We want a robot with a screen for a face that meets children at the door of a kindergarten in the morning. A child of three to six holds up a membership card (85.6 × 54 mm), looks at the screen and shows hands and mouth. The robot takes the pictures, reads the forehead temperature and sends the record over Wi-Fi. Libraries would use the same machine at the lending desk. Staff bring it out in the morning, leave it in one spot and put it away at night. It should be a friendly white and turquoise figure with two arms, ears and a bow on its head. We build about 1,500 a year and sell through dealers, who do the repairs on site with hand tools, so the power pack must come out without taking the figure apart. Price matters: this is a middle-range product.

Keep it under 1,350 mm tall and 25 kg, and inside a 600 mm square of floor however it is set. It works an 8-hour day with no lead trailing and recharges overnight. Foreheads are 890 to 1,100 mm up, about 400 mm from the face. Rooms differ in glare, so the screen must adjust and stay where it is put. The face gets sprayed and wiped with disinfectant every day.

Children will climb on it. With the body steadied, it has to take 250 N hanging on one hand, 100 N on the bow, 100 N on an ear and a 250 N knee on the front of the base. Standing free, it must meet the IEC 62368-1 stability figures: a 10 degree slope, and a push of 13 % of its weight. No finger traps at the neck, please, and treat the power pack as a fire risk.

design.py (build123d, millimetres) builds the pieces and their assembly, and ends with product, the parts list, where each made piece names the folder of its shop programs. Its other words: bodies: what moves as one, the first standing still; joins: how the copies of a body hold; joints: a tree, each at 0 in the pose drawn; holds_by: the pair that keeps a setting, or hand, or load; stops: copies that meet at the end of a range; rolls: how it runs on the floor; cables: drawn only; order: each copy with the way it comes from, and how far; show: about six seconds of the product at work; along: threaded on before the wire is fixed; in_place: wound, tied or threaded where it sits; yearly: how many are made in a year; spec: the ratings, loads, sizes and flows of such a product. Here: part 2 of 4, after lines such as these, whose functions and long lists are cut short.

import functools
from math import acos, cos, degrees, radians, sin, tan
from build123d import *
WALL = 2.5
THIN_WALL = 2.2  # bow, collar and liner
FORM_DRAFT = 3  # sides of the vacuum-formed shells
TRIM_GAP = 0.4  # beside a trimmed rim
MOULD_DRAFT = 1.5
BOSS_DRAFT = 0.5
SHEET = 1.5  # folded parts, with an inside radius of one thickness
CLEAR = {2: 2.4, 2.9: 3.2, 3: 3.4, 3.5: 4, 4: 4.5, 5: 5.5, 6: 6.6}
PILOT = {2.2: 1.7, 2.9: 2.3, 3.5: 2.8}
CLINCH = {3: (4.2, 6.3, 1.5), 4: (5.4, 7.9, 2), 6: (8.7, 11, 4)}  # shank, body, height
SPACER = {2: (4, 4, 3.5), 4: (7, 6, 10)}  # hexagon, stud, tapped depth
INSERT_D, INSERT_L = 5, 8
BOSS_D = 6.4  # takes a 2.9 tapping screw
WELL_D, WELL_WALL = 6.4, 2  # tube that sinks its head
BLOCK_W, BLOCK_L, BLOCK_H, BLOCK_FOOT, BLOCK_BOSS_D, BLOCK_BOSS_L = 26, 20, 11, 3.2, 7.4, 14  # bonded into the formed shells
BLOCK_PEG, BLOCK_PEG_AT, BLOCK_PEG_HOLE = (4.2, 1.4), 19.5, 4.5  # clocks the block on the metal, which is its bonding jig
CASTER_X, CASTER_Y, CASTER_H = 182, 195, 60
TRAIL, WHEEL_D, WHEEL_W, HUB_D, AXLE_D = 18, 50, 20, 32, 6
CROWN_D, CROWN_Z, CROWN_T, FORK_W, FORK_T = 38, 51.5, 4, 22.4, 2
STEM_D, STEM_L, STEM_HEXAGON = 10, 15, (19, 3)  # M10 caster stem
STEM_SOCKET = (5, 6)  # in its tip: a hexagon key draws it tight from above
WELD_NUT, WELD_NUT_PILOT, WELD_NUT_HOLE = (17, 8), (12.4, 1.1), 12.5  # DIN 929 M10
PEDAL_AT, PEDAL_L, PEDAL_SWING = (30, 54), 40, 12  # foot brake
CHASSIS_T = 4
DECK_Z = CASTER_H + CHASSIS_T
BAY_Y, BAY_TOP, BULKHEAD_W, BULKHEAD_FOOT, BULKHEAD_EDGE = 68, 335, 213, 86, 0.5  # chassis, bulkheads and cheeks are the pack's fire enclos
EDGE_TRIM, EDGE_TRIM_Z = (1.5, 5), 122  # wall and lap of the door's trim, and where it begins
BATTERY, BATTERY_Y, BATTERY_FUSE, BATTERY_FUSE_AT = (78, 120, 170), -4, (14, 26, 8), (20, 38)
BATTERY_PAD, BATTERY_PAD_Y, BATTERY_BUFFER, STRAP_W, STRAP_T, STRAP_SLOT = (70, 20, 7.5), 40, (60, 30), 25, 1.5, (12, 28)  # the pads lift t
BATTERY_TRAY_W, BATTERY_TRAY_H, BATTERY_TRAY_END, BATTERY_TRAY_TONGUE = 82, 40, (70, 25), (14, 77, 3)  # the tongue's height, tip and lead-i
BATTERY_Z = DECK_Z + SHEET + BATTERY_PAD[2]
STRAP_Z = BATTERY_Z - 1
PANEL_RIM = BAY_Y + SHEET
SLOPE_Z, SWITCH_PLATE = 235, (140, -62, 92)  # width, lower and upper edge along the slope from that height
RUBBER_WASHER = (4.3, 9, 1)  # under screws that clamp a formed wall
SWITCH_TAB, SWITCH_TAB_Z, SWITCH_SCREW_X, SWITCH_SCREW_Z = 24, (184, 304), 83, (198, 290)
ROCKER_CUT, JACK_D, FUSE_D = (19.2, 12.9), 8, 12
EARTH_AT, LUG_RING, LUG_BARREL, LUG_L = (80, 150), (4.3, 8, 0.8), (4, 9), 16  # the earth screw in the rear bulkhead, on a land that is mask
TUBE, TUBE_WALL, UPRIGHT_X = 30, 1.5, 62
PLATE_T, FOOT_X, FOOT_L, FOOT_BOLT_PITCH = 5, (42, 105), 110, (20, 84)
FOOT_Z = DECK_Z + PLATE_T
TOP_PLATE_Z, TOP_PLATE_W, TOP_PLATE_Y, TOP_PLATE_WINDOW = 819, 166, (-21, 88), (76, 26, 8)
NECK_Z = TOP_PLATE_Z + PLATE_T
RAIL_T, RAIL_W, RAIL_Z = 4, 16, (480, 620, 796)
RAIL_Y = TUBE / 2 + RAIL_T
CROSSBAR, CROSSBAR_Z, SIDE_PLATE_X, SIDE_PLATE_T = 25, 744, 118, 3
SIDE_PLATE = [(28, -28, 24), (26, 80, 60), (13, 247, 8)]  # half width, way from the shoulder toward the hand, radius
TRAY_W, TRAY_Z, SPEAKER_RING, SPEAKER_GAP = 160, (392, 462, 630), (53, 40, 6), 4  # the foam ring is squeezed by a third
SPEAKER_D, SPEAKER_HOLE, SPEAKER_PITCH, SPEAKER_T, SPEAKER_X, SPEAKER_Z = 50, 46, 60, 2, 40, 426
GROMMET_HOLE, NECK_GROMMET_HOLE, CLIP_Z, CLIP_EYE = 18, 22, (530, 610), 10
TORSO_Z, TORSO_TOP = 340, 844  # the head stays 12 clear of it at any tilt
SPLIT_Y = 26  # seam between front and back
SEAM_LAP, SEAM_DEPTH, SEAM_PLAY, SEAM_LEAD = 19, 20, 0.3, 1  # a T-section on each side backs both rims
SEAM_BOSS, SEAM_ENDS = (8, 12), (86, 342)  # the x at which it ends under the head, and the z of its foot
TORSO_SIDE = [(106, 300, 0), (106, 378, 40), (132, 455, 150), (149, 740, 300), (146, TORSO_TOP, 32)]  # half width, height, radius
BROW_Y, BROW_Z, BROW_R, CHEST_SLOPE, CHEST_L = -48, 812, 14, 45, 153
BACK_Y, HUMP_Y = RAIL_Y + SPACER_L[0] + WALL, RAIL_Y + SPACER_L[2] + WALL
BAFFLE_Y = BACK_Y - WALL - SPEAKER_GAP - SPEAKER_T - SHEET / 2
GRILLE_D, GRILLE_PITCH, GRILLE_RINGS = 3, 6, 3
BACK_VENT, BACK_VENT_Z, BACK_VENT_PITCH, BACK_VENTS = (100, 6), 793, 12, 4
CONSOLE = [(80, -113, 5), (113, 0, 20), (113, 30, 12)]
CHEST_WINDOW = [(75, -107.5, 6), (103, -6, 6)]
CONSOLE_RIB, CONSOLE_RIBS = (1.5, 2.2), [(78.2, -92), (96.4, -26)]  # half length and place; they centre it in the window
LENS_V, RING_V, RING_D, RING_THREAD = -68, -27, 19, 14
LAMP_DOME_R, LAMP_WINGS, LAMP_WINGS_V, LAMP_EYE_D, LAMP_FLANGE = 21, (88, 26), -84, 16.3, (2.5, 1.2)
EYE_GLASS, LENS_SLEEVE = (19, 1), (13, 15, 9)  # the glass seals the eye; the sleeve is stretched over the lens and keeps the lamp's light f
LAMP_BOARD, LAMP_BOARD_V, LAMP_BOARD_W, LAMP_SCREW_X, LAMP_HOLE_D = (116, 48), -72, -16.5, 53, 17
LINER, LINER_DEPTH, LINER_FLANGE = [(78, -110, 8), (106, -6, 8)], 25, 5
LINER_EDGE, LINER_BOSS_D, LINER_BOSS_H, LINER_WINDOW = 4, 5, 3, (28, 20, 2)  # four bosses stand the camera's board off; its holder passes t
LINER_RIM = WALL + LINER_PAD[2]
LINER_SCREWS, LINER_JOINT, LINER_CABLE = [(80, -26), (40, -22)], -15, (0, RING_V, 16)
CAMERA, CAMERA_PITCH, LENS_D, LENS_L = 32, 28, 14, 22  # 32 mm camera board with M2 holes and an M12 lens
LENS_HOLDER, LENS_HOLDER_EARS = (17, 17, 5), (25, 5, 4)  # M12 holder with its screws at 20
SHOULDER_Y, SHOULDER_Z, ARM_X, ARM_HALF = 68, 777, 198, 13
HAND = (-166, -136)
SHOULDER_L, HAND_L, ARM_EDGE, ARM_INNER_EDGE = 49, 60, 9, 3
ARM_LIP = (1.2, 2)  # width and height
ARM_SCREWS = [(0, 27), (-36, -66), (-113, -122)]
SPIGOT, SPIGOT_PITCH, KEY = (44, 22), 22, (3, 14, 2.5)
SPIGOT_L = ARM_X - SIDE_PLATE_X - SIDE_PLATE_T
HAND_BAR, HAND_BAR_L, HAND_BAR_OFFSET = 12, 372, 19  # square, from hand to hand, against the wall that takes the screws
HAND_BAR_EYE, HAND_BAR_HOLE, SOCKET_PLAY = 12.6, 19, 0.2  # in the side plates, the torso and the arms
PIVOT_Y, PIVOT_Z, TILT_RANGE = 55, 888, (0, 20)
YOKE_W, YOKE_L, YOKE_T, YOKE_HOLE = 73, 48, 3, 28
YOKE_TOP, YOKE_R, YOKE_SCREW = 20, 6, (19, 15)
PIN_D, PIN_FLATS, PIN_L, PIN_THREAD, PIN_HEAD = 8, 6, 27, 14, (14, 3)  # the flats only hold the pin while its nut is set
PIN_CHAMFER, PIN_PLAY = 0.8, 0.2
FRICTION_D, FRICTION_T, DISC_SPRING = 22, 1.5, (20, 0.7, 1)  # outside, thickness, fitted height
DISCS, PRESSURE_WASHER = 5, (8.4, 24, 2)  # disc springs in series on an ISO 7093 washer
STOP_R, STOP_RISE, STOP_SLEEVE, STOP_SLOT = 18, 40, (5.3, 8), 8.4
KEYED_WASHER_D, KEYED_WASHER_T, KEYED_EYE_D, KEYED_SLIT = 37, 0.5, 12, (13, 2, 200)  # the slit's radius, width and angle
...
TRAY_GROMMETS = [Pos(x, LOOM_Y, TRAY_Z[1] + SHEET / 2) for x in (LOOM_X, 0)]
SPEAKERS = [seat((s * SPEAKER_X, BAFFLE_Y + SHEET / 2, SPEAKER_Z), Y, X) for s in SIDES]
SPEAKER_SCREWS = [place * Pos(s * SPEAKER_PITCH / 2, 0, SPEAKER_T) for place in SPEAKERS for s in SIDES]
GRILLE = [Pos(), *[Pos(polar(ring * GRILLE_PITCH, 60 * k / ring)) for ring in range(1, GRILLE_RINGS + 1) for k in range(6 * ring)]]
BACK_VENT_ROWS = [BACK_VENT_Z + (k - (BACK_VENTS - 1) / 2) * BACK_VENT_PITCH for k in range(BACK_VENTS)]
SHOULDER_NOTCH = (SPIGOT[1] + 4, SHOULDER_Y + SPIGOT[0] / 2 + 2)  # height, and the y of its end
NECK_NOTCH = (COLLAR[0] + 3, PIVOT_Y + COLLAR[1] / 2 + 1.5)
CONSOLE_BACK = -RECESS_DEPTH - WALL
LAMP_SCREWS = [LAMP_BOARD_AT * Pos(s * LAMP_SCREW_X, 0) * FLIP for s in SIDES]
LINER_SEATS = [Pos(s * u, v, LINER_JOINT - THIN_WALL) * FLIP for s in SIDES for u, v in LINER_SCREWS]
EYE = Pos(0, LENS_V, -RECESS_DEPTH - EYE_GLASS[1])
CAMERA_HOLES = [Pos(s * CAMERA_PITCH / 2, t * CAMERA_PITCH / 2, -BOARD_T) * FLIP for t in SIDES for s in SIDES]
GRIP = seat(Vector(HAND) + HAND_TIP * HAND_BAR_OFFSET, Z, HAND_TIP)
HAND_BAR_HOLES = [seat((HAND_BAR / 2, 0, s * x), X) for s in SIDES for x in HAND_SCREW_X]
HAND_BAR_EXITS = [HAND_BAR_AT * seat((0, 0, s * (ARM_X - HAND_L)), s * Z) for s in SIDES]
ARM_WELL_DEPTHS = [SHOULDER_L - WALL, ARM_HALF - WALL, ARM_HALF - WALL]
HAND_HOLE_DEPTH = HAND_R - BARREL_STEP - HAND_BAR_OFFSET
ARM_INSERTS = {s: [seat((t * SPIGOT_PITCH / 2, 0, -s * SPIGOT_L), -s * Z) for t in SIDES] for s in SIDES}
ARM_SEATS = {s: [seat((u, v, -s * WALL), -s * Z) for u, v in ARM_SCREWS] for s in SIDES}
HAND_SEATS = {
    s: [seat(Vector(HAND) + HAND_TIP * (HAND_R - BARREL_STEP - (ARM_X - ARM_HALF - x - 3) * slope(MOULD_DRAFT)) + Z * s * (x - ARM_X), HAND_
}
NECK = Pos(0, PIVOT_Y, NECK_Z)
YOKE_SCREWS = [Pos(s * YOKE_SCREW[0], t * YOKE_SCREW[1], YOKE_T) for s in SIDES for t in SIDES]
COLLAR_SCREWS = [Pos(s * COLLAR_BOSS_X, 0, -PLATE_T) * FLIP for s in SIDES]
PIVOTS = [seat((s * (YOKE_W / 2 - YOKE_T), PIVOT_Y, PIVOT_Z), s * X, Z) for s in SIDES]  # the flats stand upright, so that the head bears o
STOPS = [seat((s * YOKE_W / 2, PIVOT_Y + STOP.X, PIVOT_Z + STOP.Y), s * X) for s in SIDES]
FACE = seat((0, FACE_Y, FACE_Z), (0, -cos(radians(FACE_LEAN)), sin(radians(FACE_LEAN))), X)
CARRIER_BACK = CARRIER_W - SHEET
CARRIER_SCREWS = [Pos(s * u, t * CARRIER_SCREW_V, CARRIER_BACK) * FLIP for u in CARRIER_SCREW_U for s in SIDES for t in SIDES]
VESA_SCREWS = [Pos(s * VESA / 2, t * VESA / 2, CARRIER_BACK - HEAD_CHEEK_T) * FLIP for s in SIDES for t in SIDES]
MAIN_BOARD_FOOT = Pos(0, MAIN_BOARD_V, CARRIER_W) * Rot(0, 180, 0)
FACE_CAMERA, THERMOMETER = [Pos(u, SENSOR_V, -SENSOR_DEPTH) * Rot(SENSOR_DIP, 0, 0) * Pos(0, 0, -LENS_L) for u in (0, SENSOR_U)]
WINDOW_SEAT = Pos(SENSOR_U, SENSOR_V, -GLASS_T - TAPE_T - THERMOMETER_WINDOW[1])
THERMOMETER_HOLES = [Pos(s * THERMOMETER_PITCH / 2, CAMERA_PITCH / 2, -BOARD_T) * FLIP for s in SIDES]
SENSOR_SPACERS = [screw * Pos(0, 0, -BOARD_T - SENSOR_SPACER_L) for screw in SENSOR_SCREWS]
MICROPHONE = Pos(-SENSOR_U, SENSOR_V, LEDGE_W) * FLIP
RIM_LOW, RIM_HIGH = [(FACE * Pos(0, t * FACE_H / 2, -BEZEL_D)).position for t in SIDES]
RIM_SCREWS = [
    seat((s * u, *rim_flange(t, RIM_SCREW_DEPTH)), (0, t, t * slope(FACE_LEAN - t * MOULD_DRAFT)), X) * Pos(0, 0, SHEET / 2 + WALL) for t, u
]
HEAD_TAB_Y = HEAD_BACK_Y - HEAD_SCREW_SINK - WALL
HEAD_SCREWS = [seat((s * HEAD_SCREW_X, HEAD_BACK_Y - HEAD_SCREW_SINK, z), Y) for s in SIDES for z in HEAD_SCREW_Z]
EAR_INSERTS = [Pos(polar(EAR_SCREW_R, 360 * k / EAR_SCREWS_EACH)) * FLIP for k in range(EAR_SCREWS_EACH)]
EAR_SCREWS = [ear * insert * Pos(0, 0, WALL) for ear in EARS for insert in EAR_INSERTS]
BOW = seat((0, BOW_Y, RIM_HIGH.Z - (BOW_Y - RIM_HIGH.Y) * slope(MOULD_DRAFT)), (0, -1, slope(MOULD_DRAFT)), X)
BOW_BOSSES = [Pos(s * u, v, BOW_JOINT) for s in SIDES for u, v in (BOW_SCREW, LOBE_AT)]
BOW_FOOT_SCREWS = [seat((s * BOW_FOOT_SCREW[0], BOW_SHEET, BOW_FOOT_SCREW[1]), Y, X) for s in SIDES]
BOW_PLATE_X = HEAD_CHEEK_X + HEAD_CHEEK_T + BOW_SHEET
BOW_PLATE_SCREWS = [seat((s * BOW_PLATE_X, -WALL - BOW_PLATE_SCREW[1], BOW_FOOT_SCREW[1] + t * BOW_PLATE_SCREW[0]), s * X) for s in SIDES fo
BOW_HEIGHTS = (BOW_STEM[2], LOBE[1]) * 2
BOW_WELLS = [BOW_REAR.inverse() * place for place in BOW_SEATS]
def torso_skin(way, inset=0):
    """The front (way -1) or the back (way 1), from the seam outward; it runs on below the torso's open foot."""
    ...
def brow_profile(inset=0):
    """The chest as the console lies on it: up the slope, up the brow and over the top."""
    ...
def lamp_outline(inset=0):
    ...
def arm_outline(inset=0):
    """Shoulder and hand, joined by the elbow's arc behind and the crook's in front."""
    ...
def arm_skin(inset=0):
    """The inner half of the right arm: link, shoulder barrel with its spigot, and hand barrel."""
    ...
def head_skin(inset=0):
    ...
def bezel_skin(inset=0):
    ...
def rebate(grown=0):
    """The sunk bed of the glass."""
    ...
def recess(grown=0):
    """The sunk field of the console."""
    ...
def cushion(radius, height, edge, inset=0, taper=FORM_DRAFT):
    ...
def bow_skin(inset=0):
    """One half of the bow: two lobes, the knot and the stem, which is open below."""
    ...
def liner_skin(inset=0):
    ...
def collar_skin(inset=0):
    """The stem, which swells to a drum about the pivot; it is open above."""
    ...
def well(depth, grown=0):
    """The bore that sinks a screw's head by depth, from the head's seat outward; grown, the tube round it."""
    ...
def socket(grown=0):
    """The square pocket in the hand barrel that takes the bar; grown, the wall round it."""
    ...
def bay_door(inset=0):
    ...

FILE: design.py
def make_fixing_block():
    with BuildPart() as block:
        add(drafted(outline(both([(BLOCK_W / 2, 0, 0), (BLOCK_W / 2, BLOCK_FOOT, 0), (4, BLOCK_PEG_AT + 3.5, 3)])), WALL, 1))
        add(block_peg(Pos()) * post(*BLOCK_PEG, 10))
        add(Pos(0, BLOCK_FOOT / 2) * drafted(oblong(BLOCK_W, BLOCK_FOOT), BLOCK_L, 1))
        add(Pos(0, BLOCK_H / 2 + 0.5) * drafted(oblong(2, BLOCK_H - 1), BLOCK_BOSS_L, BOSS_DRAFT))
        with Locations((0, BLOCK_H)):
            add(post(BLOCK_BOSS_D, BLOCK_BOSS_L))
            add(pilot(3.5, BLOCK_BOSS_L), mode=Mode.SUBTRACT)
        split(bisect_by=Plane((0, 0, 0), z_dir=(0, 1, -slope(FORM_DRAFT))))  # the foot lies on a drafted wall
    return block.part


def make_switch_panel():
    width, low, high = SWITCH_PLATE
    side, tab = width / 2 - SHEET / 2, -PANEL_RIM - SHEET / 2
    ends = [(SWITCH_FACE * Pos(0, v, -2 * SHEET)).position for v in (low, high)]
    flank = outline([(ends[0].Y, ends[0].Z, 0), (tab - 1.5 * SHEET, ends[0].Z, 0), (tab - 1.5 * SHEET, ends[1].Z, 0), (ends[1].Y, ends[1].Z, 0)])
    with BuildPart() as panel:
        section = folded([(-side, -2 * SHEET - 0.1), (-side, -SHEET / 2), (side, -SHEET / 2), (side, -2 * SHEET - 0.1)])
        extrude(SWITCH_FACE * Plane.XZ.offset(-high).location * section, high - low)
        for s in SIDES:
            extrude(Plane.YZ.offset(s * side) * flank, SHEET / 2, both=True)
            extrude(Plane.XY.offset(SWITCH_TAB_Z[0]) * folded([(s * side, tab - 10), (s * side, tab), (s * (side + SWITCH_TAB), tab)]), SWITCH_TAB_Z[1] - SWITCH_TAB_Z[0])
        extrude(ROCKER * oblong(*ROCKER_CUT), -SHEET, mode=Mode.SUBTRACT)
        for place, d in ((JACK, JACK_D), (FUSE, FUSE_D)):
            with Locations(place):
                Hole(d / 2 + 0.1, 2 * SHEET)
        with Locations(*HATCH_SCREWS):
            Hole(CLINCH[4][0] / 2, 2 * WALL)
        with Locations(*[POWER_BOARD_FOOT * corner for corner in corners_of(POWER_BOARD)]):
            Hole(CLINCH[3][0] / 2, 2 * SHEET)
        with Locations(*SWITCH_PANEL_SCREWS):
            Hole(CLEAR[5] / 2, 2 * SHEET)
    return panel.part


# Column
def square_tube(size, length):
    with BuildPart() as tube:
        with BuildSketch():
            RectangleRounded(size, size, 2 * TUBE_WALL)
            RectangleRounded(size - 2 * TUBE_WALL, size - 2 * TUBE_WALL, TUBE_WALL, mode=Mode.SUBTRACT)
        extrude(amount=length)
    return tube.part


def make_upright():
    return square_tube(TUBE, TOP_PLATE_Z - FOOT_Z)


def make_crossbar():
    return square_tube(CROSSBAR, 2 * SIDE_PLATE_X)


def make_foot():
    with BuildPart() as foot:
        extrude(Pos(sum(FOOT_X) / 2, 0, DECK_Z) * oblong(FOOT_X[1] - FOOT_X[0], FOOT_L, 5), PLATE_T)
        with Locations(*FOOT_BOLTS, *CHEEK_FOOT_SCREWS, (UPRIGHT_X, 0)):
            Hole(CLEAR[6] / 2)  # the middle hole vents the upright
    return foot.part


def make_top_plate():
    front, back = TOP_PLATE_Y
    with BuildPart() as plate:
        extrude(Pos(0, 0, TOP_PLATE_Z) * outline(both([(TOP_PLATE_W / 2, front, 5), (TOP_PLATE_W / 2, -front, 5), (COLLAR[0] / 2, back, 8)])), PLATE_T)
        extrude(Pos(0, 0, TOP_PLATE_Z) * oblong(*TOP_PLATE_WINDOW), PLATE_T, mode=Mode.SUBTRACT)
        with Locations(NECK):
            Hole(NECK_GROMMET_HOLE / 2)
            with Locations(*YOKE_SCREWS):
                Hole(5 / 2)
            with Locations(*COLLAR_SCREWS):
                Hole(CLEAR[3.5] / 2)
    return plate.part


def rail(level):
    """A strap across the back of the uprights: it takes the torso front and the seam ribs at its ends, and the tray and the spacers between."""
    screws = [block_screw(block, RAIL_T) for block in TORSO_BLOCKS[level]]
    with BuildPart() as strap:
        extrude(seat((0, TUBE / 2, RAIL_Z[level]), Y, X) * oblong(2 * round(screws[1].position.X + 7), RAIL_W, 4), RAIL_T)
        with Locations(*screws):
            Hole(CLEAR[4] / 2)
        with Locations(*[block_peg(block) for block in TORSO_BLOCKS[level]]):
            Hole(BLOCK_PEG_HOLE / 2)
        with Locations(*SPACERS[level], *TRAY_SCREWS[2 * level : 2 * level + 2]):
            Hole(4 / 2)
    return strap.part


def make_lower_rail():
    return rail(0)


def make_middle_rail():
    return rail(1)


def make_upper_rail():
    return rail(2)


def make_side_plate():
    """About the shoulder's axis: it carries the arm's spigot and, at its far end, the hand bar."""
    with BuildPart() as plate:
        with BuildSketch(Plane((0, 0, 0), x_dir=Vector(HAND).cross(Z), z_dir=Z)):
            add(outline(both(SIDE_PLATE)))
        extrude(amount=SIDE_PLATE_T)
        extrude(oblong(KEY[0] + 0.4, KEY[1] + 0.4), SIDE_PLATE_T, mode=Mode.SUBTRACT)
        extrude(GRIP * oblong(HAND_BAR_EYE, HAND_BAR_EYE), SIDE_PLATE_T, mode=Mode.SUBTRACT)
        with Locations(*ARM_INSERTS[1], ((TUBE + CROSSBAR) / 2 - SHOULDER_Y, CROSSBAR_Z - SHOULDER_Z)):
            Hole(CLEAR[4] / 2)  # the third hole vents the crossbar
    return plate.part


def make_electronics_tray():
    low, step, high = TRAY_Z
    face = RAIL_Y + SHEET / 2
    with BuildPart() as tray:
        extrude(Plane.YZ * folded([(face, high), (face, step), (BAFFLE_Y, step), (BAFFLE_Y, low)]), TRAY_W / 2, both=True)
        standoffs = [foot * corner for foot, size in ((IO_BOARD_FOOT, IO_BOARD), (AUDIO_BOARD_FOOT, AUDIO_BOARD)) for corner in corners_of(size)]
        for places, d in ((TRAY_SCREWS, CLEAR[4]), (standoffs + SPEAKER_SCREWS, CLINCH[3][0]), (SPEAKERS, SPEAKER_HOLE), (TRAY_GROMMETS, GROMMET_HOLE)):
            with Locations(*places):
                Hole(d / 2, 3 * SHEET)
    return tray.part


def make_speaker_ring():
    with BuildPart() as ring:
        with BuildSketch():
            Circle(SPEAKER_RING[0] / 2)
            Circle(SPEAKER_RING[1] / 2, mode=Mode.SUBTRACT)
        extrude(amount=SPEAKER_RING[2])
    return ring.part


# Torso
def make_torso_front():
    with BuildPart() as front:
        add(torso_skin(-1))
        add(torso_skin(-1, WALL), mode=Mode.SUBTRACT)
        split(bisect_by=Plane.XY.offset(TORSO_Z))
        extrude(Plane.XZ.offset(-BROW_Y - 20) * chest_window(), 150, mode=Mode.SUBTRACT)
        with Locations(*HAND_BAR_EXITS):
            Hole(HAND_BAR_HOLE / 2, 20)
    return front.part


def chest_window():
    """As the cutter sees it, from the front."""
    return outline(both([(u, BROW_Z + v * sin(radians(CHEST_SLOPE)), r) for u, v, r in CHEST_WINDOW]))


def make_torso_back():
    with BuildPart() as back:
        add(torso_skin(1))
        add(torso_skin(1, WALL), mode=Mode.SUBTRACT)
        split(bisect_by=Plane.XY.offset(TORSO_Z))
        split(bisect_by=Plane.ZX.offset(SPLIT_Y + TRIM_GAP))
        with Locations((0, SPLIT_Y, SHOULDER_Z)):
            Box(2 * ARM_X, 2 * (SHOULDER_NOTCH[1] - SPLIT_Y), SHOULDER_NOTCH[0], mode=Mode.SUBTRACT)
        with Locations((0, SPLIT_Y, TORSO_TOP)):
            Box(NECK_NOTCH[0], 2 * (NECK_NOTCH[1] - SPLIT_Y), 20, mode=Mode.SUBTRACT)
        with BuildSketch(Plane.XZ.offset(-HUMP_Y)):
            with Locations(*[(0, z) for z in BACK_VENT_ROWS]):
                SlotOverall(*BACK_VENT)
        extrude(amount=2 * WALL, mode=Mode.SUBTRACT)
        with Locations(*[speaker * hole for speaker in SPEAKERS for hole in GRILLE]):
            Hole(GRILLE_D / 2, 15)
        with Locations(*BACK_SCREWS):
            Hole(CLEAR[5] / 2, 2 * WALL)
    return back.part


def make_seam_rib():
    """Screwed to the ends of the three rails. Both shells slide over its flange, which lines them up and bears a grip; turned round, it serves the other side."""
    (end, foot), face, half = SEAM_ENDS, WALL + SEAM_PLAY, SEAM_LAP / 2
    with BuildPart() as rib:
        extrude(outline(both(TORSO_SIDE), face), half, taper=FORM_DRAFT)
        chamfer(rib.faces().sort_by(Axis.Z)[-1].edges(), SEAM_LEAD)
        extrude(Pos(0, 0, WALL / 2) * outline(both(TORSO_SIDE), face + WALL), half, taper=-1, mode=Mode.SUBTRACT)
        extrude(outline(both(TORSO_SIDE), face + SEAM_DEPTH), half, mode=Mode.SUBTRACT)
        add(drafted(outline([(end, foot, 0), (ARM_X, foot, 0), (ARM_X, TORSO_TOP, 0), (end, TORSO_TOP, 0)]), SEAM_LAP, MOULD_DRAFT), mode=Mode.INTERSECT)
        with Locations(*SEAM_BOSSES):
            add(post(SEAM_BOSS[0], SEAM_BOSS[1] / 2))
            add(post(CLEAR[3.5], SEAM_BOSS[1] / 2, -BOSS_DRAFT), mode=Mode.SUBTRACT)
        mirror(about=Plane.XY)
    return rib.part


def make_console():
    with BuildPart() as console:
        extrude(Plane.YZ * brow_profile(-WALL), 150, both=True)
        extrude(Plane.YZ * brow_profile(), 150, both=True, mode=Mode.SUBTRACT)
        add(Pos(0, 0, -1) * drafted(outline(both(CONSOLE)), 30, MOULD_DRAFT), mode=Mode.INTERSECT)
        add(recess(WALL))
        for half, v in CONSOLE_RIBS:
            extrude(Pos(0, v) * oblong(2 * half, CONSOLE_RIB[0]), -CONSOLE_RIB[1])
        add(recess(), mode=Mode.SUBTRACT)
        extrude(lamp_outline(-0.15), 2 * WALL, both=True, mode=Mode.SUBTRACT)
        with Locations((0, RING_V)):
            Hole(RING_THREAD / 2 + 0.15)
        for screws, end in ((LINER_SEATS, LINER_JOINT), (LAMP_SCREWS, LAMP_BOARD_W)):
            with Locations(*[Pos(screw.position.X, screw.position.Y, CONSOLE_BACK) * FLIP for screw in screws]):
                add(post(BOSS_D, CONSOLE_BACK - end))
                add(Pos(0, 0, CONSOLE_BACK - end) * FLIP * pilot(2.9, CONSOLE_BACK - end), mode=Mode.SUBTRACT)
    return console.part


def make_lamp_window():
    with BuildPart() as window:
        extrude(Pos(0, 0, CONSOLE_BACK) * lamp_outline(), WALL, dir=Z)
        extrude(Pos(0, 0, CONSOLE_BACK) * lamp_outline(-LAMP_FLANGE[0]), LAMP_FLANGE[1], dir=-Z)
        with Locations(EYE):
            add(post(EYE_GLASS[0] + 0.3, EYE_GLASS[1], -MOULD_DRAFT), mode=Mode.SUBTRACT)
            add(FLIP * post(LAMP_EYE_D, 2 * WALL), mode=Mode.SUBTRACT)
    return window.part


def make_console_liner():
    floor = THIN_WALL - LINER_DEPTH
    with BuildPart() as liner:
        add(liner_skin())
        extrude(Pos(0, 0, -LINER_RIM) * outline(both(LINER), -LINER_FLANGE), -THIN_WALL)
        add(liner_skin(THIN_WALL), mode=Mode.SUBTRACT)
        with Locations(*LINER_SEATS):
            add(well(LINER_DEPTH + LINER_JOINT - THIN_WALL, THIN_WALL))
            add(well(LINER_DEPTH), mode=Mode.SUBTRACT)
            Hole(CLEAR[2.9] / 2, WALL)
        with Locations(*[Pos(hole.position.X, LENS_V + hole.position.Y, -LINER_DEPTH) * FLIP for hole in CAMERA_HOLES]):
            add(post(LINER_BOSS_D, LINER_BOSS_H))
            Hole(PILOT[2.2] / 2, LINER_BOSS_H)
        extrude(Pos(0, LENS_V, floor) * oblong(*LINER_WINDOW), -THIN_WALL, mode=Mode.SUBTRACT)
        with Locations((*LINER_CABLE[:2], floor)):
            Hole(LINER_CABLE[2] / 2, WALL)
    return liner.part


# Arms
@functools.cache
def arm_as_moulded():
    with BuildPart() as arm:
        add(arm_skin())
        add(arm_skin(WALL), mode=Mode.SUBTRACT)
        with BuildSketch():
            add(arm_outline(WALL - ARM_LIP[0]))
            add(arm_outline(WALL), mode=Mode.SUBTRACT)
        extrude(amount=ARM_LIP[1])
        add(Pos(0, 0, -SPIGOT_L) * FLIP * drafted(oblong(*KEY[:2]), KEY[2], MOULD_DRAFT))
        with Locations(*[insert * FLIP for insert in ARM_INSERTS[1]]):
            add(post(2 * INSERT_D, INSERT_L + 1))
            Hole(INSERT_D / 2, INSERT_L + 1)
        for place, depth in zip(ARM_SEATS[1], ARM_WELL_DEPTHS):
            with Locations(place):
                add(well(depth - 1, WALL))
                add(well(depth + 1), mode=Mode.SUBTRACT)
                Hole(CLEAR[2.9] / 2, WALL)
        add(socket(WELL_WALL) & arm_skin(WALL / 2))
        add(socket(), mode=Mode.SUBTRACT)
    return arm.part


@functools.cache
def make_right_arm():
    with BuildPart() as arm:
        add(arm_as_moulded())
        with Locations(*HAND_SEATS[1]):
            Hole(CLEAR[4] / 2, HAND_HOLE_DEPTH)
    return arm.part


def make_left_arm():
    with BuildPart() as arm:
        add(mirror(make_right_arm(), Plane.XY, mode=Mode.PRIVATE))
    return arm.part


def arm_cover_skin(inset=0):
    return drafted(arm_outline(inset), ARM_HALF - inset, MOULD_DRAFT, ARM_EDGE - inset)


@functools.cache
def make_right_arm_cover():
    with BuildPart() as cover:
        add(arm_cover_skin())
        add(arm_cover_skin(WALL), mode=Mode.SUBTRACT)
        extrude(arm_outline(WALL - ARM_LIP[0] - 0.15), ARM_LIP[1] + 0.2, mode=Mode.SUBTRACT)
        with Locations(*ARM_SCREWS):
            add(post(BOSS_D, ARM_HALF - 1, -BOSS_DRAFT))
            add(pilot(2.9, ARM_HALF - 1.8), mode=Mode.SUBTRACT)
    return cover.part


def make_left_arm_cover():
    with BuildPart() as cover:
        add(mirror(make_right_arm_cover(), Plane.XY, mode=Mode.PRIVATE))
    return cover.part


def make_hand_bar():
    """Lies in the eyes of both side plates, and so bears a child who hangs on one hand."""
    with BuildPart() as bar:
        Box(HAND_BAR, HAND_BAR, HAND_BAR_L)
        with Locations(*HAND_BAR_HOLES):
            Hole(4 / 2)
    return bar.part


# Neck
def double_d():
    with BuildSketch() as shape:
        Circle((PIN_D + PIN_PLAY) / 2)
        Rectangle(2 * PIN_D, PIN_FLATS + PIN_PLAY, mode=Mode.INTERSECT)
    return shape.face()


def make_neck_yoke():
    side, pivot = (YOKE_W - YOKE_T) / 2, PIVOT_Z - NECK_Z
    top = pivot + YOKE_TOP
    with BuildPart() as yoke:
        extrude(Plane.XZ * folded([(-side, top), (-side, YOKE_T / 2), (side, YOKE_T / 2), (side, top)], YOKE_T), YOKE_L / 2, both=True)
        extrude(Plane.YZ * outline(both([(YOKE_L / 2, -1, 0), (YOKE_L / 2, top, YOKE_R)])), YOKE_W, both=True, mode=Mode.INTERSECT)
        extrude(Plane.YZ * Pos(0, pivot) * Rot(0, 0, 90) * double_d(), YOKE_W, both=True, mode=Mode.SUBTRACT)
        with Locations(NECK.inverse() * STOPS[0]):
            Hole(CLEAR[5] / 2)
        Hole(YOKE_HOLE / 2, 2 * YOKE_T)
        with Locations(*YOKE_SCREWS):
            Hole(CLEAR[5] / 2, 2 * YOKE_T)
    return yoke.part


def make_neck_collar():
    with BuildPart() as collar:
        add(collar_skin())
        add(collar_skin(THIN_WALL), mode=Mode.SUBTRACT)
        extrude(oblong(YOKE_W + 1, YOKE_L + 1, 0.5), THIN_WALL, mode=Mode.SUBTRACT)
        with Locations(seat((0, 0, PIVOT_Z - NECK_Z), X, Z)):
            Hole(DRUM_NOTCH_R)
        with Locations(*[(s * COLLAR_BOSS_X, 0) for s in SIDES]):
            add(post(BOSS_D, COLLAR_BOSS_H))
            add(pilot(2.9, COLLAR_BOSS_H), mode=Mode.SUBTRACT)
    return collar.part


def make_pivot_pin():
    with BuildPart() as pin:
        Cylinder(PIN_D / 2, PIN_L, align=UP)
        Cylinder(PIN_HEAD[0] / 2, PIN_HEAD[1], align=DOWN)
        ends = pin.edges().filter_by(GeomType.CIRCLE).sort_by(Axis.Z)
        chamfer([ends[0], ends[-1]], PIN_CHAMFER)
        with Locations(*[(0, t * (PIN_FLATS + PIN_D) / 2) for t in SIDES]):
            Box(2 * PIN_D, PIN_D, PIN_L, align=UP, mode=Mode.SUBTRACT)
    return pin.part


def make_keyed_washer():
    """Its eye is clamped to the yoke on the stop's sleeve, so it has no play in turning; the slit leaves two arms that let it follow the stack along the pin."""
    radius, width, angle = KEYED_SLIT
    with BuildPart() as plate:
        with BuildSketch() as blank:
            Circle(KEYED_WASHER_D / 2)
            with Locations((STOP_R, 0)):
                Circle(KEYED_EYE_D / 2)
            fillet([corner for corner in blank.vertices() if abs(corner.Y) > 1], width)
            with BuildLine(mode=Mode.PRIVATE) as slit:
                CenterArc((0, 0), radius, -angle / 2, angle)
            SlotArc(slit.edge(), width, mode=Mode.SUBTRACT)
        extrude(amount=KEYED_WASHER_T)
        Hole(PRESSURE_WASHER[0] / 2)
        with Locations((STOP_R, 0)):
            Hole(CLEAR[5] / 2)
    return plate.part

@functools.cache
def make_right_head_cheek():
    """Hangs on the pivot; its foot takes the display carrier and its tab the housing."""
    thick = HEAD_CHEEK_T
    middle, tab = HEAD_CHEEK_X + thick / 2, HEAD_TAB_Y - thick / 2
    low, high = [(FACE * Pos(0, t * HEAD_CHEEK_V, CARRIER_BACK - 2 * thick)).position for t in SIDES]
    rear, (tab_low, tab_high) = tab - 1.5 * thick, HEAD_CHEEK_TAB_Z
    shape = [(low.Y, low.Z, 0), *HEAD_CHEEK_KEEL, (rear, tab_low, 0), (rear, tab_high, 0), (high.Y, high.Z, 0)]
    slack = degrees((STOP_SLOT - STOP_SLEEVE[1]) / 2 / STOP_R)
    with BuildPart() as cheek:
        with BuildSketch(Plane.YZ.offset(HEAD_CHEEK_X)):
            add(outline(shape))
            add(outline([(*corner, HEAD_CHEEK_R) for corner in HEAD_CHEEK_WINDOW]), mode=Mode.SUBTRACT)
            with BuildLine(mode=Mode.PRIVATE) as track:
                CenterArc((PIVOT_Y, PIVOT_Z), STOP_R, STOP_RISE + TILT_RANGE[0] + slack, TILT_RANGE[1] - TILT_RANGE[0] - 2 * slack)
            SlotArc(track.edge(), STOP_SLOT, mode=Mode.SUBTRACT)
        extrude(amount=thick)
        foot = folded([(middle, CARRIER_BACK - 2 * thick - 0.1), (middle, CARRIER_BACK - thick / 2), (middle + HEAD_CHEEK_TAB, CARRIER_BACK - thick / 2)], thick)
        extrude(FACE * Plane.XZ.location * foot, HEAD_CHEEK_V, both=True)
        extrude(Plane.XY.offset(tab_low) * folded([(middle, rear - 0.1), (middle, tab), (middle + HEAD_CHEEK_TAB, tab)], thick), tab_high - tab_low)
        with Locations(PIVOTS[1]):
            Hole((PIN_D + PIN_PLAY) / 2, 10)
        with Locations(*[FACE * screw for screw in VESA_SCREWS[2:]]):
            Hole(CLEAR[4] / 2, 2 * thick)
        with Locations(*HEAD_SCREWS[2:], *[BOW * screw for screw in BOW_PLATE_SCREWS[2:]]):
            Hole(CLINCH[4][0] / 2, 3 * thick)
    return cheek.part


def make_left_head_cheek():
    with BuildPart() as cheek:
        add(mirror(make_right_head_cheek(), Plane.YZ, mode=Mode.PRIVATE))
    return cheek.part


# Head
def round_frame(half_width, half_height, u, v):
    """Two places on each side of a frame, their x axes across it."""
    return [place for s in SIDES for t in SIDES for place in (Pos(s * half_width, t * v), Pos(s * u, t * half_height) * Rot(0, 0, 90))]


def make_bezel():
    ribs = [rib for place in BEZEL_RIB_AT for rib in round_frame(FACE_W / 2 - BEZEL_RIB_INSET[0], FACE_H / 2 - BEZEL_RIB_INSET[1], *place)]
    stops = [place * Rot(0, 0, 90) for place in round_frame(DISPLAY[0] / 2 + 1, DISPLAY[1] / 2 + 1, *DISPLAY_STOP_AT)]
    with BuildPart() as bezel:
        add(bezel_skin())
        add(bezel_skin(WALL), mode=Mode.SUBTRACT)
        add(rebate(WALL))
        with Locations(*[rib * Pos(0, 0, -1) * FLIP for rib in ribs]):
            add(drafted(oblong(*BEZEL_RIB), BEZEL_D - 1, BOSS_DRAFT))
        add(bezel_skin(), mode=Mode.INTERSECT)
        add(rebate(), mode=Mode.SUBTRACT)
        with Locations(*[rib * Pos(0, 0, -BEZEL_D) * FLIP for rib in ribs if rib.position.Y > -CARRIER[1] / 2]):
            add(drafted(oblong(*BEZEL_TONGUE[:2]), BEZEL_TONGUE[2], BOSS_DRAFT))  # tongues that centre the housing's sides and roof
        with Locations(*[stop * Pos(0, 0, LEDGE_W) * FLIP for stop in stops]):
            add(drafted(oblong(*DISPLAY_STOP[:2]), DISPLAY_STOP[2], BOSS_DRAFT))  # stops round the display
        with Locations(*[(screw.position.X, screw.position.Y, CARRIER_W) for screw in CARRIER_SCREWS]):
            add(post(BOSS_D, LEDGE_W - CARRIER_W, -BOSS_DRAFT))
            add(pilot(2.9, LEDGE_W - CARRIER_W + 0.8), mode=Mode.SUBTRACT)
        with Locations(MICROPHONE):
            add(post(*MICROPHONE_CUP[:2]))
            Cylinder(MICROPHONE_CUP[2] / 2, MICROPHONE_CUP[1], align=UP, mode=Mode.SUBTRACT)  # 0.4 tight on the rubber boot
            Hole(SOUND_HOLE / 2)
        extrude(oblong(*SCREEN, 1), -BEZEL_D, mode=Mode.SUBTRACT)
        extrude(Pos(*TOUCH_SLOT_AT) * oblong(*TOUCH_SLOT, 1), -BEZEL_D, mode=Mode.SUBTRACT)
        add(WINDOW_SEAT * post(THERMOMETER_WINDOW[0] + 0.4, THERMOMETER_WINDOW[1], -MOULD_DRAFT), mode=Mode.SUBTRACT)
        for u, d in ((0, LENS_EYE), (SENSOR_U, THERMOMETER_EYE)):
            with Locations((u, SENSOR_V)):
                Hole(d / 2)
    return bezel.part


def make_glass_tape():
    with BuildPart() as tape:
        with BuildSketch():
            RectangleRounded(*TAPE)
            RectangleRounded(*TAPE_WINDOW, mode=Mode.SUBTRACT)
            with Locations(TOUCH_SLOT_AT):
                RectangleRounded(*TAPE_SLOT, mode=Mode.SUBTRACT)
            for u, d in TAPE_HOLES:
                with Locations((u, SENSOR_V)):
                    Circle(d / 2, mode=Mode.SUBTRACT)
        extrude(amount=TAPE_T)
    return tape.part


def make_display_carrier():
    width, height = CARRIER
    side, face = (width - SHEET) / 2, CARRIER_W - SHEET / 2
    tab_end = tuple((FACE_CAMERA * Pos(0, SENSOR_TAB[1], SENSOR_SPACER_L + SHEET / 2)).position)[1:]
    chin = Plane((0, *rim_flange(-1, 0)), x_dir=X, z_dir=(0, 1, slope(FACE_LEAN + MOULD_DRAFT)))
    with BuildPart() as carrier:
        extrude(Plane.XZ * folded([(-side, face - CARRIER_FLANGE), (-side, face), (side, face), (side, face - CARRIER_FLANGE)]), height / 2, both=True)
        for t, u, (across, depth) in ((-1, 0, CHIN_FLANGE), *[(1, s * RIM_SCREW_U[1], ROOF_TAB) for s in SIDES]):
            extrude(Plane.YZ.offset(u) * folded([(t * CARRIER_SCREW_V, face), rim_flange(t, 0), rim_flange(t, depth)]), across / 2, both=True)
        with BuildSketch(chin):
            add(outline(both([(CHIN_PLATE[0] / 2, CHIN_FLANGE[1], 0), (CHIN_PLATE[0] / 2, *CHIN_PLATE[1:])])))
        extrude(amount=SHEET / 2, both=True)
        with BuildSketch(Plane.XY.offset(CARRIER_BACK)):
            for v, window in ((SENSOR_WINDOW_V, SENSOR_WINDOW), (LEAD_WINDOW_V, LEAD_WINDOW), (height / 2, ANTENNA_NOTCH)):
                with Locations((0, v)):
                    RectangleRounded(*window)
        extrude(amount=SHEET, mode=Mode.SUBTRACT)
        extrude(Plane.YZ * folded([(-VESA / 2, face), meet(tab_end, SENSOR_DIP, (0, face), 0), tab_end]), SENSOR_TAB[0] / 2, both=True)
        standoffs = [MAIN_BOARD_FOOT * corner for corner in corners_of(MAIN_BOARD)]
        for places, d in ((CARRIER_SCREWS, CLEAR[3]), (VESA_SCREWS + RIM_SCREWS, CLINCH[4][0]), (standoffs, CLINCH[3][0]), (SENSOR_SPACERS, CLEAR[2])):
            with Locations(*places):
                Hole(d / 2, 3 * SHEET)
    return carrier.part


def neck_slot():
    width, end = NECK_SLOT
    start = RIM_LOW.Y - 10
    return Solid.extrude(Pos(0, 0, NECK_Z) * outline(both([(width / 2 + (end - start) * slope(BOSS_DRAFT), start, 0), (width / 2, end, COLLAR[2])])), Z * (PIVOT_Z - NECK_Z))


def screw_sink(grown=0):
    return Pos(0, 0, -grown) * post(HEAD_SINK_D + 2 * grown, HEAD_SCREW_SINK + grown, -FORM_DRAFT)


@functools.cache
def housing_as_moulded():
    with BuildPart() as housing:
        add(head_skin())
        add(head_skin(WALL), mode=Mode.SUBTRACT)
        add(neck_slot(), mode=Mode.SUBTRACT)
        with Locations(*[seat((s * x, HEAD_BACK_Y - 1, HEAD_BACK_Z), -Y, X) for s in SIDES for x in HEAD_RIB_X]):
            add(drafted(oblong(*HEAD_RIB[:2]), HEAD_RIB[2], BOSS_DRAFT))
        with Locations(*HEAD_SCREWS):
            add(screw_sink(WALL))
            add(screw_sink(), mode=Mode.SUBTRACT)
            Hole(CLEAR[4] / 2, WALL)
        with BuildSketch(Plane.XZ.offset(-HEAD_BACK_Y)):
            with Locations(*[(s * HEAD_VENT_X, HEAD_BACK_Z) for s in SIDES]):
                with GridLocations(HEAD_VENT_PITCH, 0, HEAD_VENTS, 1):
                    SlotOverall(HEAD_VENT[1], HEAD_VENT[0], rotation=90)
        extrude(amount=2 * WALL, mode=Mode.SUBTRACT)
    return housing.part


def make_head_housing():
    with BuildPart() as housing:
        add(housing_as_moulded())
        with Locations(*EAR_SCREWS):
            Hole(CLEAR[4] / 2, 2 * WALL)
        with Locations(*[FACE * screw for screw in RIM_SCREWS], *[BOW * screw for screw in BOW_FOOT_SCREWS]):
            Hole(CLEAR[5] / 2, 3 * WALL)
    return housing.part


def ear_skin(inset=0):
    return cushion(EAR_R, EAR_H, EAR_EDGE, inset, EAR_TAPER)


def make_ear_cap():
    with BuildPart() as ear:
        add(ear_skin())
        add(ear_skin(WALL), mode=Mode.SUBTRACT)
        with Locations(*[insert * FLIP for insert in EAR_INSERTS]):
            add(post(EAR_BOSS_D, EAR_H - 1, -BOSS_DRAFT))
            Hole(INSERT_D / 2, INSERT_L)
            add(Pos(0, 0, INSERT_L) * post(INSERT_D, EAR_H - WALL - INSERT_L), mode=Mode.SUBTRACT)
    return ear.part


def bow_shell():
    with BuildPart() as shell:
        add(bow_skin())
        add(bow_skin(THIN_WALL), mode=Mode.SUBTRACT)
        split(bisect_by=Plane((0, 0, 0), z_dir=(0, 1, -slope(BOSS_DRAFT))))
    return shell.part


def make_bow_front():
    with BuildPart() as half:
        add(bow_shell())
        for boss, height in zip(BOW_BOSSES, BOW_HEIGHTS):
            with Locations(boss):
                add(post(BOSS_D, height - boss.position.Z - 1, -BOSS_DRAFT))
                add(pilot(2.9, height - boss.position.Z - THIN_WALL), mode=Mode.SUBTRACT)
    return half.part


def make_bow_back():
    with BuildPart() as half:
        add(bow_shell())
        for place, height in zip(BOW_WELLS, BOW_HEIGHTS):
            with Locations(place):
                add(well(height - place.position.Z - 1, THIN_WALL))
                add(well(height - place.position.Z + 1), mode=Mode.SUBTRACT)
                Hole(CLEAR[2.9] / 2, WALL)
    return half.part


def make_bow_bracket():
    half_width, height, _ = BOW_BRACKET[-1]
    face, foot = BOW_JOINT - BOW_SHEET / 2, BOW_SHEET / 2
    with BuildPart() as bracket:
        extrude(Plane.YZ * folded([(height, face), (foot, face), (foot, BOW_JOINT - BOW_BRACKET_FOOT)], BOW_SHEET), half_width, both=True)
        extrude(outline(both(BOW_BRACKET)), BOW_BRACKET_FOOT, both=True, mode=Mode.INTERSECT)
        with Locations(*BOW_BOSSES):
            Hole(CLEAR[3] / 2, BOW_SHEET)
        with Locations(*BOW_FOOT_SCREWS):
            Hole(CLEAR[4] / 2, BOW_SHEET)
    return bracket.part


def make_bow_plate():
    length, depth = BOW_PLATE
    side, top, end = BOW_PLATE_X - BOW_SHEET / 2, -WALL - BOW_SHEET / 2, -WALL - depth
    with BuildPart() as plate:
        extrude(Pos(0, 0, BOW_FOOT_SCREW[1]) * folded([(-side, end), (-side, top), (side, top), (side, end)], BOW_SHEET), length / 2, both=True)
        with Locations(*BOW_FOOT_SCREWS):
            Hole(CLINCH[4][0] / 2, WALL + 2 * BOW_SHEET)
        with Locations(*BOW_PLATE_SCREWS):
            Hole(CLEAR[4] / 2, BOW_SHEET)
    return plate.part


# Circuit boards, bare
def board(size):
    with BuildPart() as blank:
        extrude(oblong(*size, BOARD_R), BOARD_T)
        with Locations(*corners_of(size)):
            Hole(BOARD_HOLE / 2)
    return blank.part


def make_power_board():
    return board(POWER_BOARD)


def make_io_board():
    return board(IO_BOARD)


def make_audio_board():
    return board(AUDIO_BOARD)


def make_lamp_board():
    with BuildPart() as blank:
        extrude(oblong(*LAMP_BOARD, BOARD_R), BOARD_T)
        with Locations(*[(s * LAMP_SCREW_X, 0) for s in SIDES]):
            Hole(BOARD_HOLE / 2)
        with Locations((0, LENS_V - LAMP_BOARD_V)):
            Hole(LAMP_HOLE_D / 2)
    return blank.part


# Bought units
def turned(*profile):
    """A round part from its half section (radius, z)."""
    with BuildPart() as part:
        with BuildSketch(Plane.XZ):
            Polygon(*profile, align=None)
        revolve()
    return part.part


def washer(bore, outside, thick):
    return turned((bore / 2, 0), (outside / 2, 0), (outside / 2, thick), (bore / 2, thick))


def make_caster_stem():
    flats, high = STEM_HEXAGON
    race, cap, tip = CROWN_Z + CROWN_T + 0.05, CASTER_H - high, CASTER_H + STEM_L
    with BuildPart() as stem:
        add(turned((0, CROWN_Z - 2.2), (8, CROWN_Z - 2.2), (8, CROWN_Z - 0.05), (5, CROWN_Z - 0.05), (5, race), (CROWN_D / 2 - 1, race), (CROWN_D / 2 - 2, cap),
                   (STEM_D / 2, cap), (STEM_D / 2, tip - 1), (STEM_D / 2 - 1, tip), (0, tip)))
        with BuildSketch(Plane.XY.offset(cap)):
            RegularPolygon(flats / 2, 6, major_radius=False)
        extrude(amount=high)
        with BuildSketch(Plane.XY.offset(tip)):
            RegularPolygon(STEM_SOCKET[0] / 2, 6, major_radius=False)
        extrude(amount=-STEM_SOCKET[1], mode=Mode.SUBTRACT)
    return stem.part


def make_plain_fork():
    leg = outline([(-14, CROWN_Z + 1, 0), (TRAIL - 5, WHEEL_D / 2 - 9, 6), (TRAIL + 9, WHEEL_D / 2 - 4, 6), (14, CROWN_Z + 1, 0)])
    with BuildPart() as fork:
        with Locations((0, 0, CROWN_Z)):
            add(washer(10.1, CROWN_D, CROWN_T))
        for t in SIDES:
            extrude(Plane.XZ.offset(t * (FORK_W + FORK_T) / 2) * leg, FORK_T / 2, both=True)
        with Locations(AXLE):
            Cylinder(AXLE_D / 2, FORK_W + 2 * FORK_T + 3)
    return fork.part


def make_braked_fork():
    ear = outline([(10, CROWN_Z - 2, 0), (PEDAL_AT[0] + 4, CROWN_Z - 2, 3), (PEDAL_AT[0] + 4, PEDAL_AT[1] + 4, 3), (10, CROWN_Z + CROWN_T - 1, 0)])
    with BuildPart() as fork:
        add(make_plain_fork())
        for t in SIDES:
            extrude(Plane.XZ.offset(t * (FORK_W + FORK_T) / 2) * ear, FORK_T / 2, both=True)
        with Locations(PEDAL * Rot(90, 0, 0)):
            Cylinder(1.5, FORK_W)
    return fork.part


def make_brake_pedal():
    touch = Vector(TRAIL, WHEEL_D / 2) + polar(WHEEL_D / 2 + 3, 40) - Vector(PEDAL_AT)
    shoe = touch.rotate(Axis.Z, PEDAL_SWING)
    with BuildPart() as pedal:
        with BuildSketch(Plane.XZ):
            Circle(3.5)
            Polygon((0, 0), (shoe.X, shoe.Y), (shoe.X + 2.5, shoe.Y), (shoe.X + 2.5, 0), (PEDAL_L, 0), (PEDAL_L, 2.5), (0, 2.5), align=None)
            with Locations(shoe):
                Circle(3)
            Circle(1.55, mode=Mode.SUBTRACT)
        extrude(amount=FORK_W / 2 - 0.1, both=True)
    return pedal.part


def make_caster_tyre():
    with BuildPart() as tyre:
        Cylinder(WHEEL_D / 2, WHEEL_W)
        fillet(tyre.edges().filter_by(GeomType.CIRCLE), 4)
        Hole(HUB_D / 2)
    return tyre.part


def make_caster_hub():
    half = [(AXLE_D / 2 + 0.05, FORK_W / 2 - 0.1), (7, FORK_W / 2 - 0.1), (9, WHEEL_W / 2 - 2), (HUB_D / 2 - 3, WHEEL_W / 2 - 2), (HUB_D / 2 - 2, WHEEL_W / 2), (HUB_D / 2, WHEEL_W / 2)]
    return turned(*[(r, -z) for r, z in half], *reversed(half))


def make_battery():
    with BuildPart() as pack:
        Box(*BATTERY, align=UP)
        fillet(pack.edges(), 4)
        with Locations((*BATTERY_FUSE_AT, BATTERY[2])):
            Box(*BATTERY_FUSE, align=UP)
    return pack.part


def make_battery_strap():
    """Over the pack, down outside the tray's flanks and in through their slots."""
    side = BATTERY_TRAY_W / 2
    loop = both([(side, STRAP_Z, 0), (side, DECK_Z + BATTERY_TRAY_H, 0), (BATTERY[0] / 2, BATTERY_Z + BATTERY[2], 4)])
    with BuildPart() as strap:
        extrude(Plane.XZ * outline(loop, -STRAP_T), STRAP_W / 2, both=True)
        extrude(Plane.XZ * outline(loop), STRAP_W, both=True, mode=Mode.SUBTRACT)
    return strap.part


def make_edge_trim():
    wall, lap = EDGE_TRIM
    web = Plane.XZ.offset(BAY_Y + SHEET / 2)
    with BuildPart() as trim:
        extrude(web * bay_door(-lap), SHEET / 2 + wall, both=True)
        extrude(web * bay_door(-2 * lap), SHEET / 2, both=True, mode=Mode.SUBTRACT)
        extrude(web * bay_door(), SHEET / 2, both=True)
        extrude(web * bay_door(wall), lap, both=True, mode=Mode.SUBTRACT)
        split(bisect_by=Plane.XY.offset(EDGE_TRIM_Z))
    return trim.part


def slab(width, height, thick):
    with BuildPart() as part:
        Box(width, height, thick, align=UP)
    return part.part


def make_rocker_switch():
    with BuildPart() as switch:
        Box(21, 15, 2, align=UP)
        Box(19, 12.7, 11, align=DOWN)
        extrude(Plane.XZ * outline([(-8.3, 2, 0), (8.3, 2, 0), (8.3, 5.1, 0), (-8.3, 2.8, 0)]), 5, both=True)
        with Locations(*[(s * 3.5, 0, -11) for s in SIDES]):
            Box(0.8, 4.8, 6.1, align=DOWN)
    return switch.part


def make_charge_socket():
    return turned((0, -13), (3.25, -13), (3.25, -8), (JACK_D / 2, -8), (JACK_D / 2, 0), (5, 0), (5, 2), (2.85, 2), (2.85, -7), (1, -7), (1, 0), (0, 0))


def make_fuse_holder():
    return turned((0, -28), (4.5, -28), (4.5, -12), (FUSE_D / 2, -12), (FUSE_D / 2, 0), (7.5, 0), (7.5, 2.5), (6, 2.5), (5.5, 9), (0, 9))


def make_earth_lug():
    (bore, ring, thick), (d, length) = LUG_RING, LUG_BARREL
    with BuildPart() as lug:
        Cylinder(ring / 2, thick, align=UP)
        Box(LUG_L - length / 2, d - 1, thick, align=(Align.MIN, Align.CENTER, Align.MIN))
        with Locations(seat((LUG_L, 0, d / 2 + thick / 2), X)):
            Cylinder(d / 2, length, align=DOWN)
        Hole(bore / 2)
    return lug.part


def make_speaker():
    with BuildPart() as speaker:
        with BuildSketch():
            Circle(SPEAKER_D / 2)
            SlotOverall(SPEAKER_PITCH + 9, 9)
        extrude(amount=SPEAKER_T)
        add(turned((0, -20), (15, -20), (15, -10), (SPEAKER_HOLE / 2 - 0.5, -3), (SPEAKER_HOLE / 2 - 0.5, 0), (0, 0)))
        add(turned((0, -2), (7, -5), (20, SPEAKER_T), (0, SPEAKER_T)), mode=Mode.SUBTRACT)
        with GridLocations(SPEAKER_PITCH, 0, 2, 1):
            Hole(CLEAR[3] / 2)
    return speaker.part


def make_camera():
    with BuildPart() as camera:
        Box(CAMERA, CAMERA, BOARD_T, align=DOWN)
        Box(*LENS_HOLDER, align=UP)
        Box(*LENS_HOLDER_EARS, align=UP)
        add(turned((0, 0), (7.5, 0), (7.5, 9), (6, 9), (6, 16), (LENS_D / 2, 16), (LENS_D / 2, LENS_L), (4, LENS_L), (3, LENS_L - 1), (0, LENS_L - 1)))
        with Locations((0, 0, -BOARD_T)):
            Box(12, 6, 5, align=DOWN)  # keyed socket
        with GridLocations(CAMERA_PITCH, CAMERA_PITCH, 2, 2):
            Hole(CLEAR[2] / 2)
    return camera.part


def make_thermometer():
    with BuildPart() as module:
        with Locations((0, 3)):
            Box(22, 28, BOARD_T, align=DOWN)
        add(turned((0, 0), (THERMOMETER_D / 2, 0), (THERMOMETER_D / 2, LENS_L), (2.5, LENS_L), (2.5, LENS_L - 2), (0, LENS_L - 2)))
        with Locations((0, 0, -BOARD_T)):
            Box(10, 5, 5, align=DOWN)  # keyed socket
        with Locations(*THERMOMETER_HOLES):
            Hole(CLEAR[2] / 2, 2 * BOARD_T)
    return module.part


def make_proximity_sensor():
    return turned((0, -15), (RING_THREAD / 2, -15), (RING_THREAD / 2, 0), (RING_D / 2, 0), (RING_D / 2 - 0.6, 1.2), (6.5, 1.2), (6, 0.2), (0, 0.2))


def round_pane(d, thick):
    with BuildPart() as glass:
        Cylinder(d / 2, thick, align=UP)
    return glass.part


def make_cover_glass():
    with BuildPart() as glass:
        extrude(oblong(*GLASS), -GLASS_T)
        for u, d in ((SENSOR_U, THERMOMETER_EYE), (-SENSOR_U, SOUND_HOLE)):
            with Locations((u, SENSOR_V)):
                Hole(d / 2)
    return glass.part


def make_main_board():
    with BuildPart() as computer:
        add(board(MAIN_BOARD))
        with Locations((0, 8, BOARD_T)):
            Box(40, 40, 3, align=UP)  # heat sink
            with GridLocations(4.3, 0, 10, 1):
                Box(1.2, 40, 13, align=UP)
        with Locations(*[(*place, BOARD_T) for place in MAIN_SOCKETS.values()]):
            Box(10, 6, SOCKET_H, align=UP)  # keyed sockets
    return computer.part


def grommet(hole, grip):
    bore, rim = hole / 2 - 2, hole / 2 + 2
    return turned((bore, -grip - 2), (rim - 1, -grip - 2), (rim, -grip), (hole / 2, -grip), (hole / 2, 0), (rim, 0), (rim - 1, 2), (bore, 2))


def make_cable_clip():
    with BuildPart() as clip:
        Box(22, 14, 2, align=UP)
        with Locations(seat((0, 0, CLIP_EYE), Y)):
            Cylinder(CLIP_EYE - 1, 8)
            Hole(CLIP_EYE - 2.5, 4)
    return clip.part


# Standard parts
HEADS = {("button", 4): (7.6, 2.2, 2.5), ("button", 5): (9.5, 2.75, 3), ("cap", 5): (8.5, 5, 4), ("cap", 6): (10, 6, 5),
         ("pan", 2): (4, 1.6, 0), ("pan", 3): (5.6, 2.4, 0), ("tapping", 2.2): (4.2, 1.8, 0), ("tapping", 2.9): (5.5, 2.4, 0), ("tapping", 3.5): (6.6, 2.9, 0)}  # across, high, key


def screw(kind, d, length):
    across, high, key = HEADS[kind, d]
    tip = [(0, -length), (0.1 * d, -length), (d / 2, 0.8 * d - length)] if kind == "tapping" else [(0, -length), (0.39 * d, -length), (d / 2, 0.12 * d - length)]
    land, crown = {"button": (0.2, 0.45), "cap": (0.9, 0.9)}.get(kind, (0.45, 0.6))
    with BuildPart() as part:
        with BuildSketch(Plane.XZ):
            add(outline([*[(*p, 0) for p in tip], (d / 2, 0, 0), (across / 2, 0, 0), (across / 2, land * high * 1.1, 0), (crown * across / 2 * 1.05, high, 0), (0, high, 0)]))
        revolve()
        with BuildSketch(Plane.XY.offset(high)):
            if key:
                RegularPolygon(key / 2, 6, major_radius=False)
            else:
                Rectangle(0.5 * across, 0.12 * across)
                Rectangle(0.12 * across, 0.5 * across)
        extrude(amount=-0.55 * high, mode=Mode.SUBTRACT)
    return part.part


def nut(d, flats, high, collar=0):
    with BuildPart() as part:
        with BuildSketch():
            RegularPolygon(flats / 2, 6, major_radius=False)
        extrude(amount=high)
        add(turned((0, 0), (flats / 2, 0), (0.6 * flats, 0.08 * flats), (0.6 * flats, high - 0.08 * flats), (flats / 2, high), (0, high)), mode=Mode.INTERSECT)
        if collar:
            with Locations((0, 0, high)):
                Cone(0.47 * flats, 0.4 * flats, collar, align=UP)
        Hole(d / 2)
    return part.part


def make_weld_nut():
    with BuildPart() as part:
        add(nut(STEM_D, *WELD_NUT))
        add(FLIP * washer(STEM_D, *WELD_NUT_PILOT))
    return part.part


def clinch_nut(d):
    shank, body, high = CLINCH[d]
    return turned((d / 2, -0.9), (shank / 2, -0.9), (shank / 2, 0), (body / 2, 0), (body / 2, high), (d / 2, high))


def spacer(length, d=4):
    flats, stud, bore = SPACER[d]
    with BuildPart() as part:
        with BuildSketch():
            RegularPolygon(flats / 2, 6, major_radius=False)
        extrude(amount=length)
        Cylinder(d / 2, stud, align=DOWN)
        with Locations((0, 0, length)):
            Hole(d / 2, bore)
    return part.part


def make_disc_spring():
    outside, thick, high = DISC_SPRING
    return turned((4.1, high - thick), (outside / 2, 0), (outside / 2, thick), (4.1, high))


def make_heat_insert():
    return turned((2, -INSERT_L), (INSERT_D / 2, -INSERT_L), (INSERT_D / 2, 0), (2, 0))


# Every fixing: the standard part, and where it sits. Screws that clamp metal to metal go in with threadlocker.
def on(place, seats):
    return [place * each for each in seats]


def round_both_ends(seats):
    return [end * each for end in ENDS for each in seats]


def standoffs_of(foot, size):
    return on(foot, corners_of(size))


def board_screws(foot, size):
    return [place * Pos(0, 0, STANDOFF_L + BOARD_T) for place in standoffs_of(foot, size)]


BOARDS = {"power": (TURN * POWER_BOARD_FOOT, POWER_BOARD), "io": (IO_BOARD_FOOT, IO_BOARD), "audio": (AUDIO_BOARD_FOOT, AUDIO_BOARD), "main": (FACE * MAIN_BOARD_FOOT, MAIN_BOARD)}
BOARD_AT = {name: foot * Pos(0, 0, STANDOFF_L) for name, (foot, _) in BOARDS.items()}
PODS = [end * POD for end in ENDS]
HAND_OF = {-1: "left", 1: "right"}
FIXINGS = {
    "caster nuts": ("Weld nut M10", CASTER_NUTS),
    "chassis nuts": ("Clinch nut M6", [behind(bolt, PLATE_T + CHASSIS_T) for bolt in round_both_ends(FOOT_BOLTS)]),
    "foot bolts": ("Cap screw M6x14", round_both_ends(FOOT_BOLTS)),
    "battery tray screws": ("Button screw M4x6", on(TURN, BATTERY_TRAY_SCREWS)),
    "battery tray nuts": ("Clinch nut M4", [behind(s, WALL + SHEET) for s in on(TURN, HATCH_FLOOR_SCREWS)]),
    "front bulkhead screws": ("Button screw M4x8", FRONT_BULKHEAD_SCREWS),
    "rear bulkhead screws": ("Button screw M4x6", on(TURN, BULKHEAD_SCREWS)),
    "front bulkhead nuts": ("Clinch nut M4", [*BULKHEAD_SCREWS, *[behind(s, 2 * SHEET) for s in (CHEEK_TOP_SCREWS[0], TURN * CHEEK_TOP_SCREWS[1])], *[behind(s, WALL + SHEET) for s in PANEL_SCREWS]]),
    "rear bulkhead nuts": ("Clinch nut M4", [behind(s, 2 * SHEET) for s in (*on(TURN, SWITCH_PANEL_SCREWS + BATTERY_TRAY_SCREWS), CHEEK_TOP_SCREWS[1], TURN * CHEEK_TOP_SCREWS[0])]),
    "earth nut": ("Clinch nut M4", [behind(TURN * EARTH, SHEET)]),
    "earth screw": ("Button screw M4x6", [TURN * EARTH * Pos(0, 0, LUG_RING[2])]),
    "panel washers": ("Rubber washer", PANEL_SCREWS),
    "panel screws": ("Button screw M4x8", [place * Pos(0, 0, RUBBER_WASHER[2]) for place in PANEL_SCREWS]),
    **{f"pod {k} blocks": ("Fixing block", on(pod, POD_BLOCKS)) for k, pod in enumerate(PODS, 1)},
    **{f"pod {k} screws": ("Tapping screw 3.5x13", [block_screw(block, SHEET) for block in on(pod, POD_BLOCKS)]) for k, pod in enumerate(PODS, 1)},
    **{f"pod {k} nuts": ("Clinch nut M4", on(end, CHEEK_FOOT_NUTS)) for k, end in enumerate(ENDS, 1)},
    "cheek foot screws": ("Button screw M4x16", round_both_ends(CHEEK_FOOT_SCREWS)),
    "cheek top screws": ("Button screw M4x6", round_both_ends(CHEEK_TOP_SCREWS)),
    "switch panel nuts": ("Clinch nut M4", [behind(s, WALL + SHEET) for s in on(TURN, HATCH_SCREWS)]),
    "switch panel screws": ("Button screw M4x6", on(TURN, SWITCH_PANEL_SCREWS)),
    "hatch washers": ("Rubber washer", on(TURN, HATCH_SCREWS + HATCH_FLOOR_SCREWS)),
    "hatch screws": ("Button screw M4x8", [TURN * place * Pos(0, 0, RUBBER_WASHER[2]) for place in HATCH_SCREWS + HATCH_FLOOR_SCREWS]),
    **{f"{name} standoffs": ("Standoff M3x8", standoffs_of(*BOARDS[name])) for name in BOARDS},
    **{f"{name} screws": ("Pan screw M3x6", board_screws(*BOARDS[name])) for name in BOARDS},
    "speaker nuts": ("Clinch nut M3", [behind(s, SPEAKER_T + SHEET) for s in SPEAKER_SCREWS]),
    "speaker screws": ("Pan screw M3x6", SPEAKER_SCREWS),
    "tray screws": ("Button screw M4x6", TRAY_SCREWS),
    "torso blocks": ("Fixing block", [block for row in TORSO_BLOCKS for block in row]),
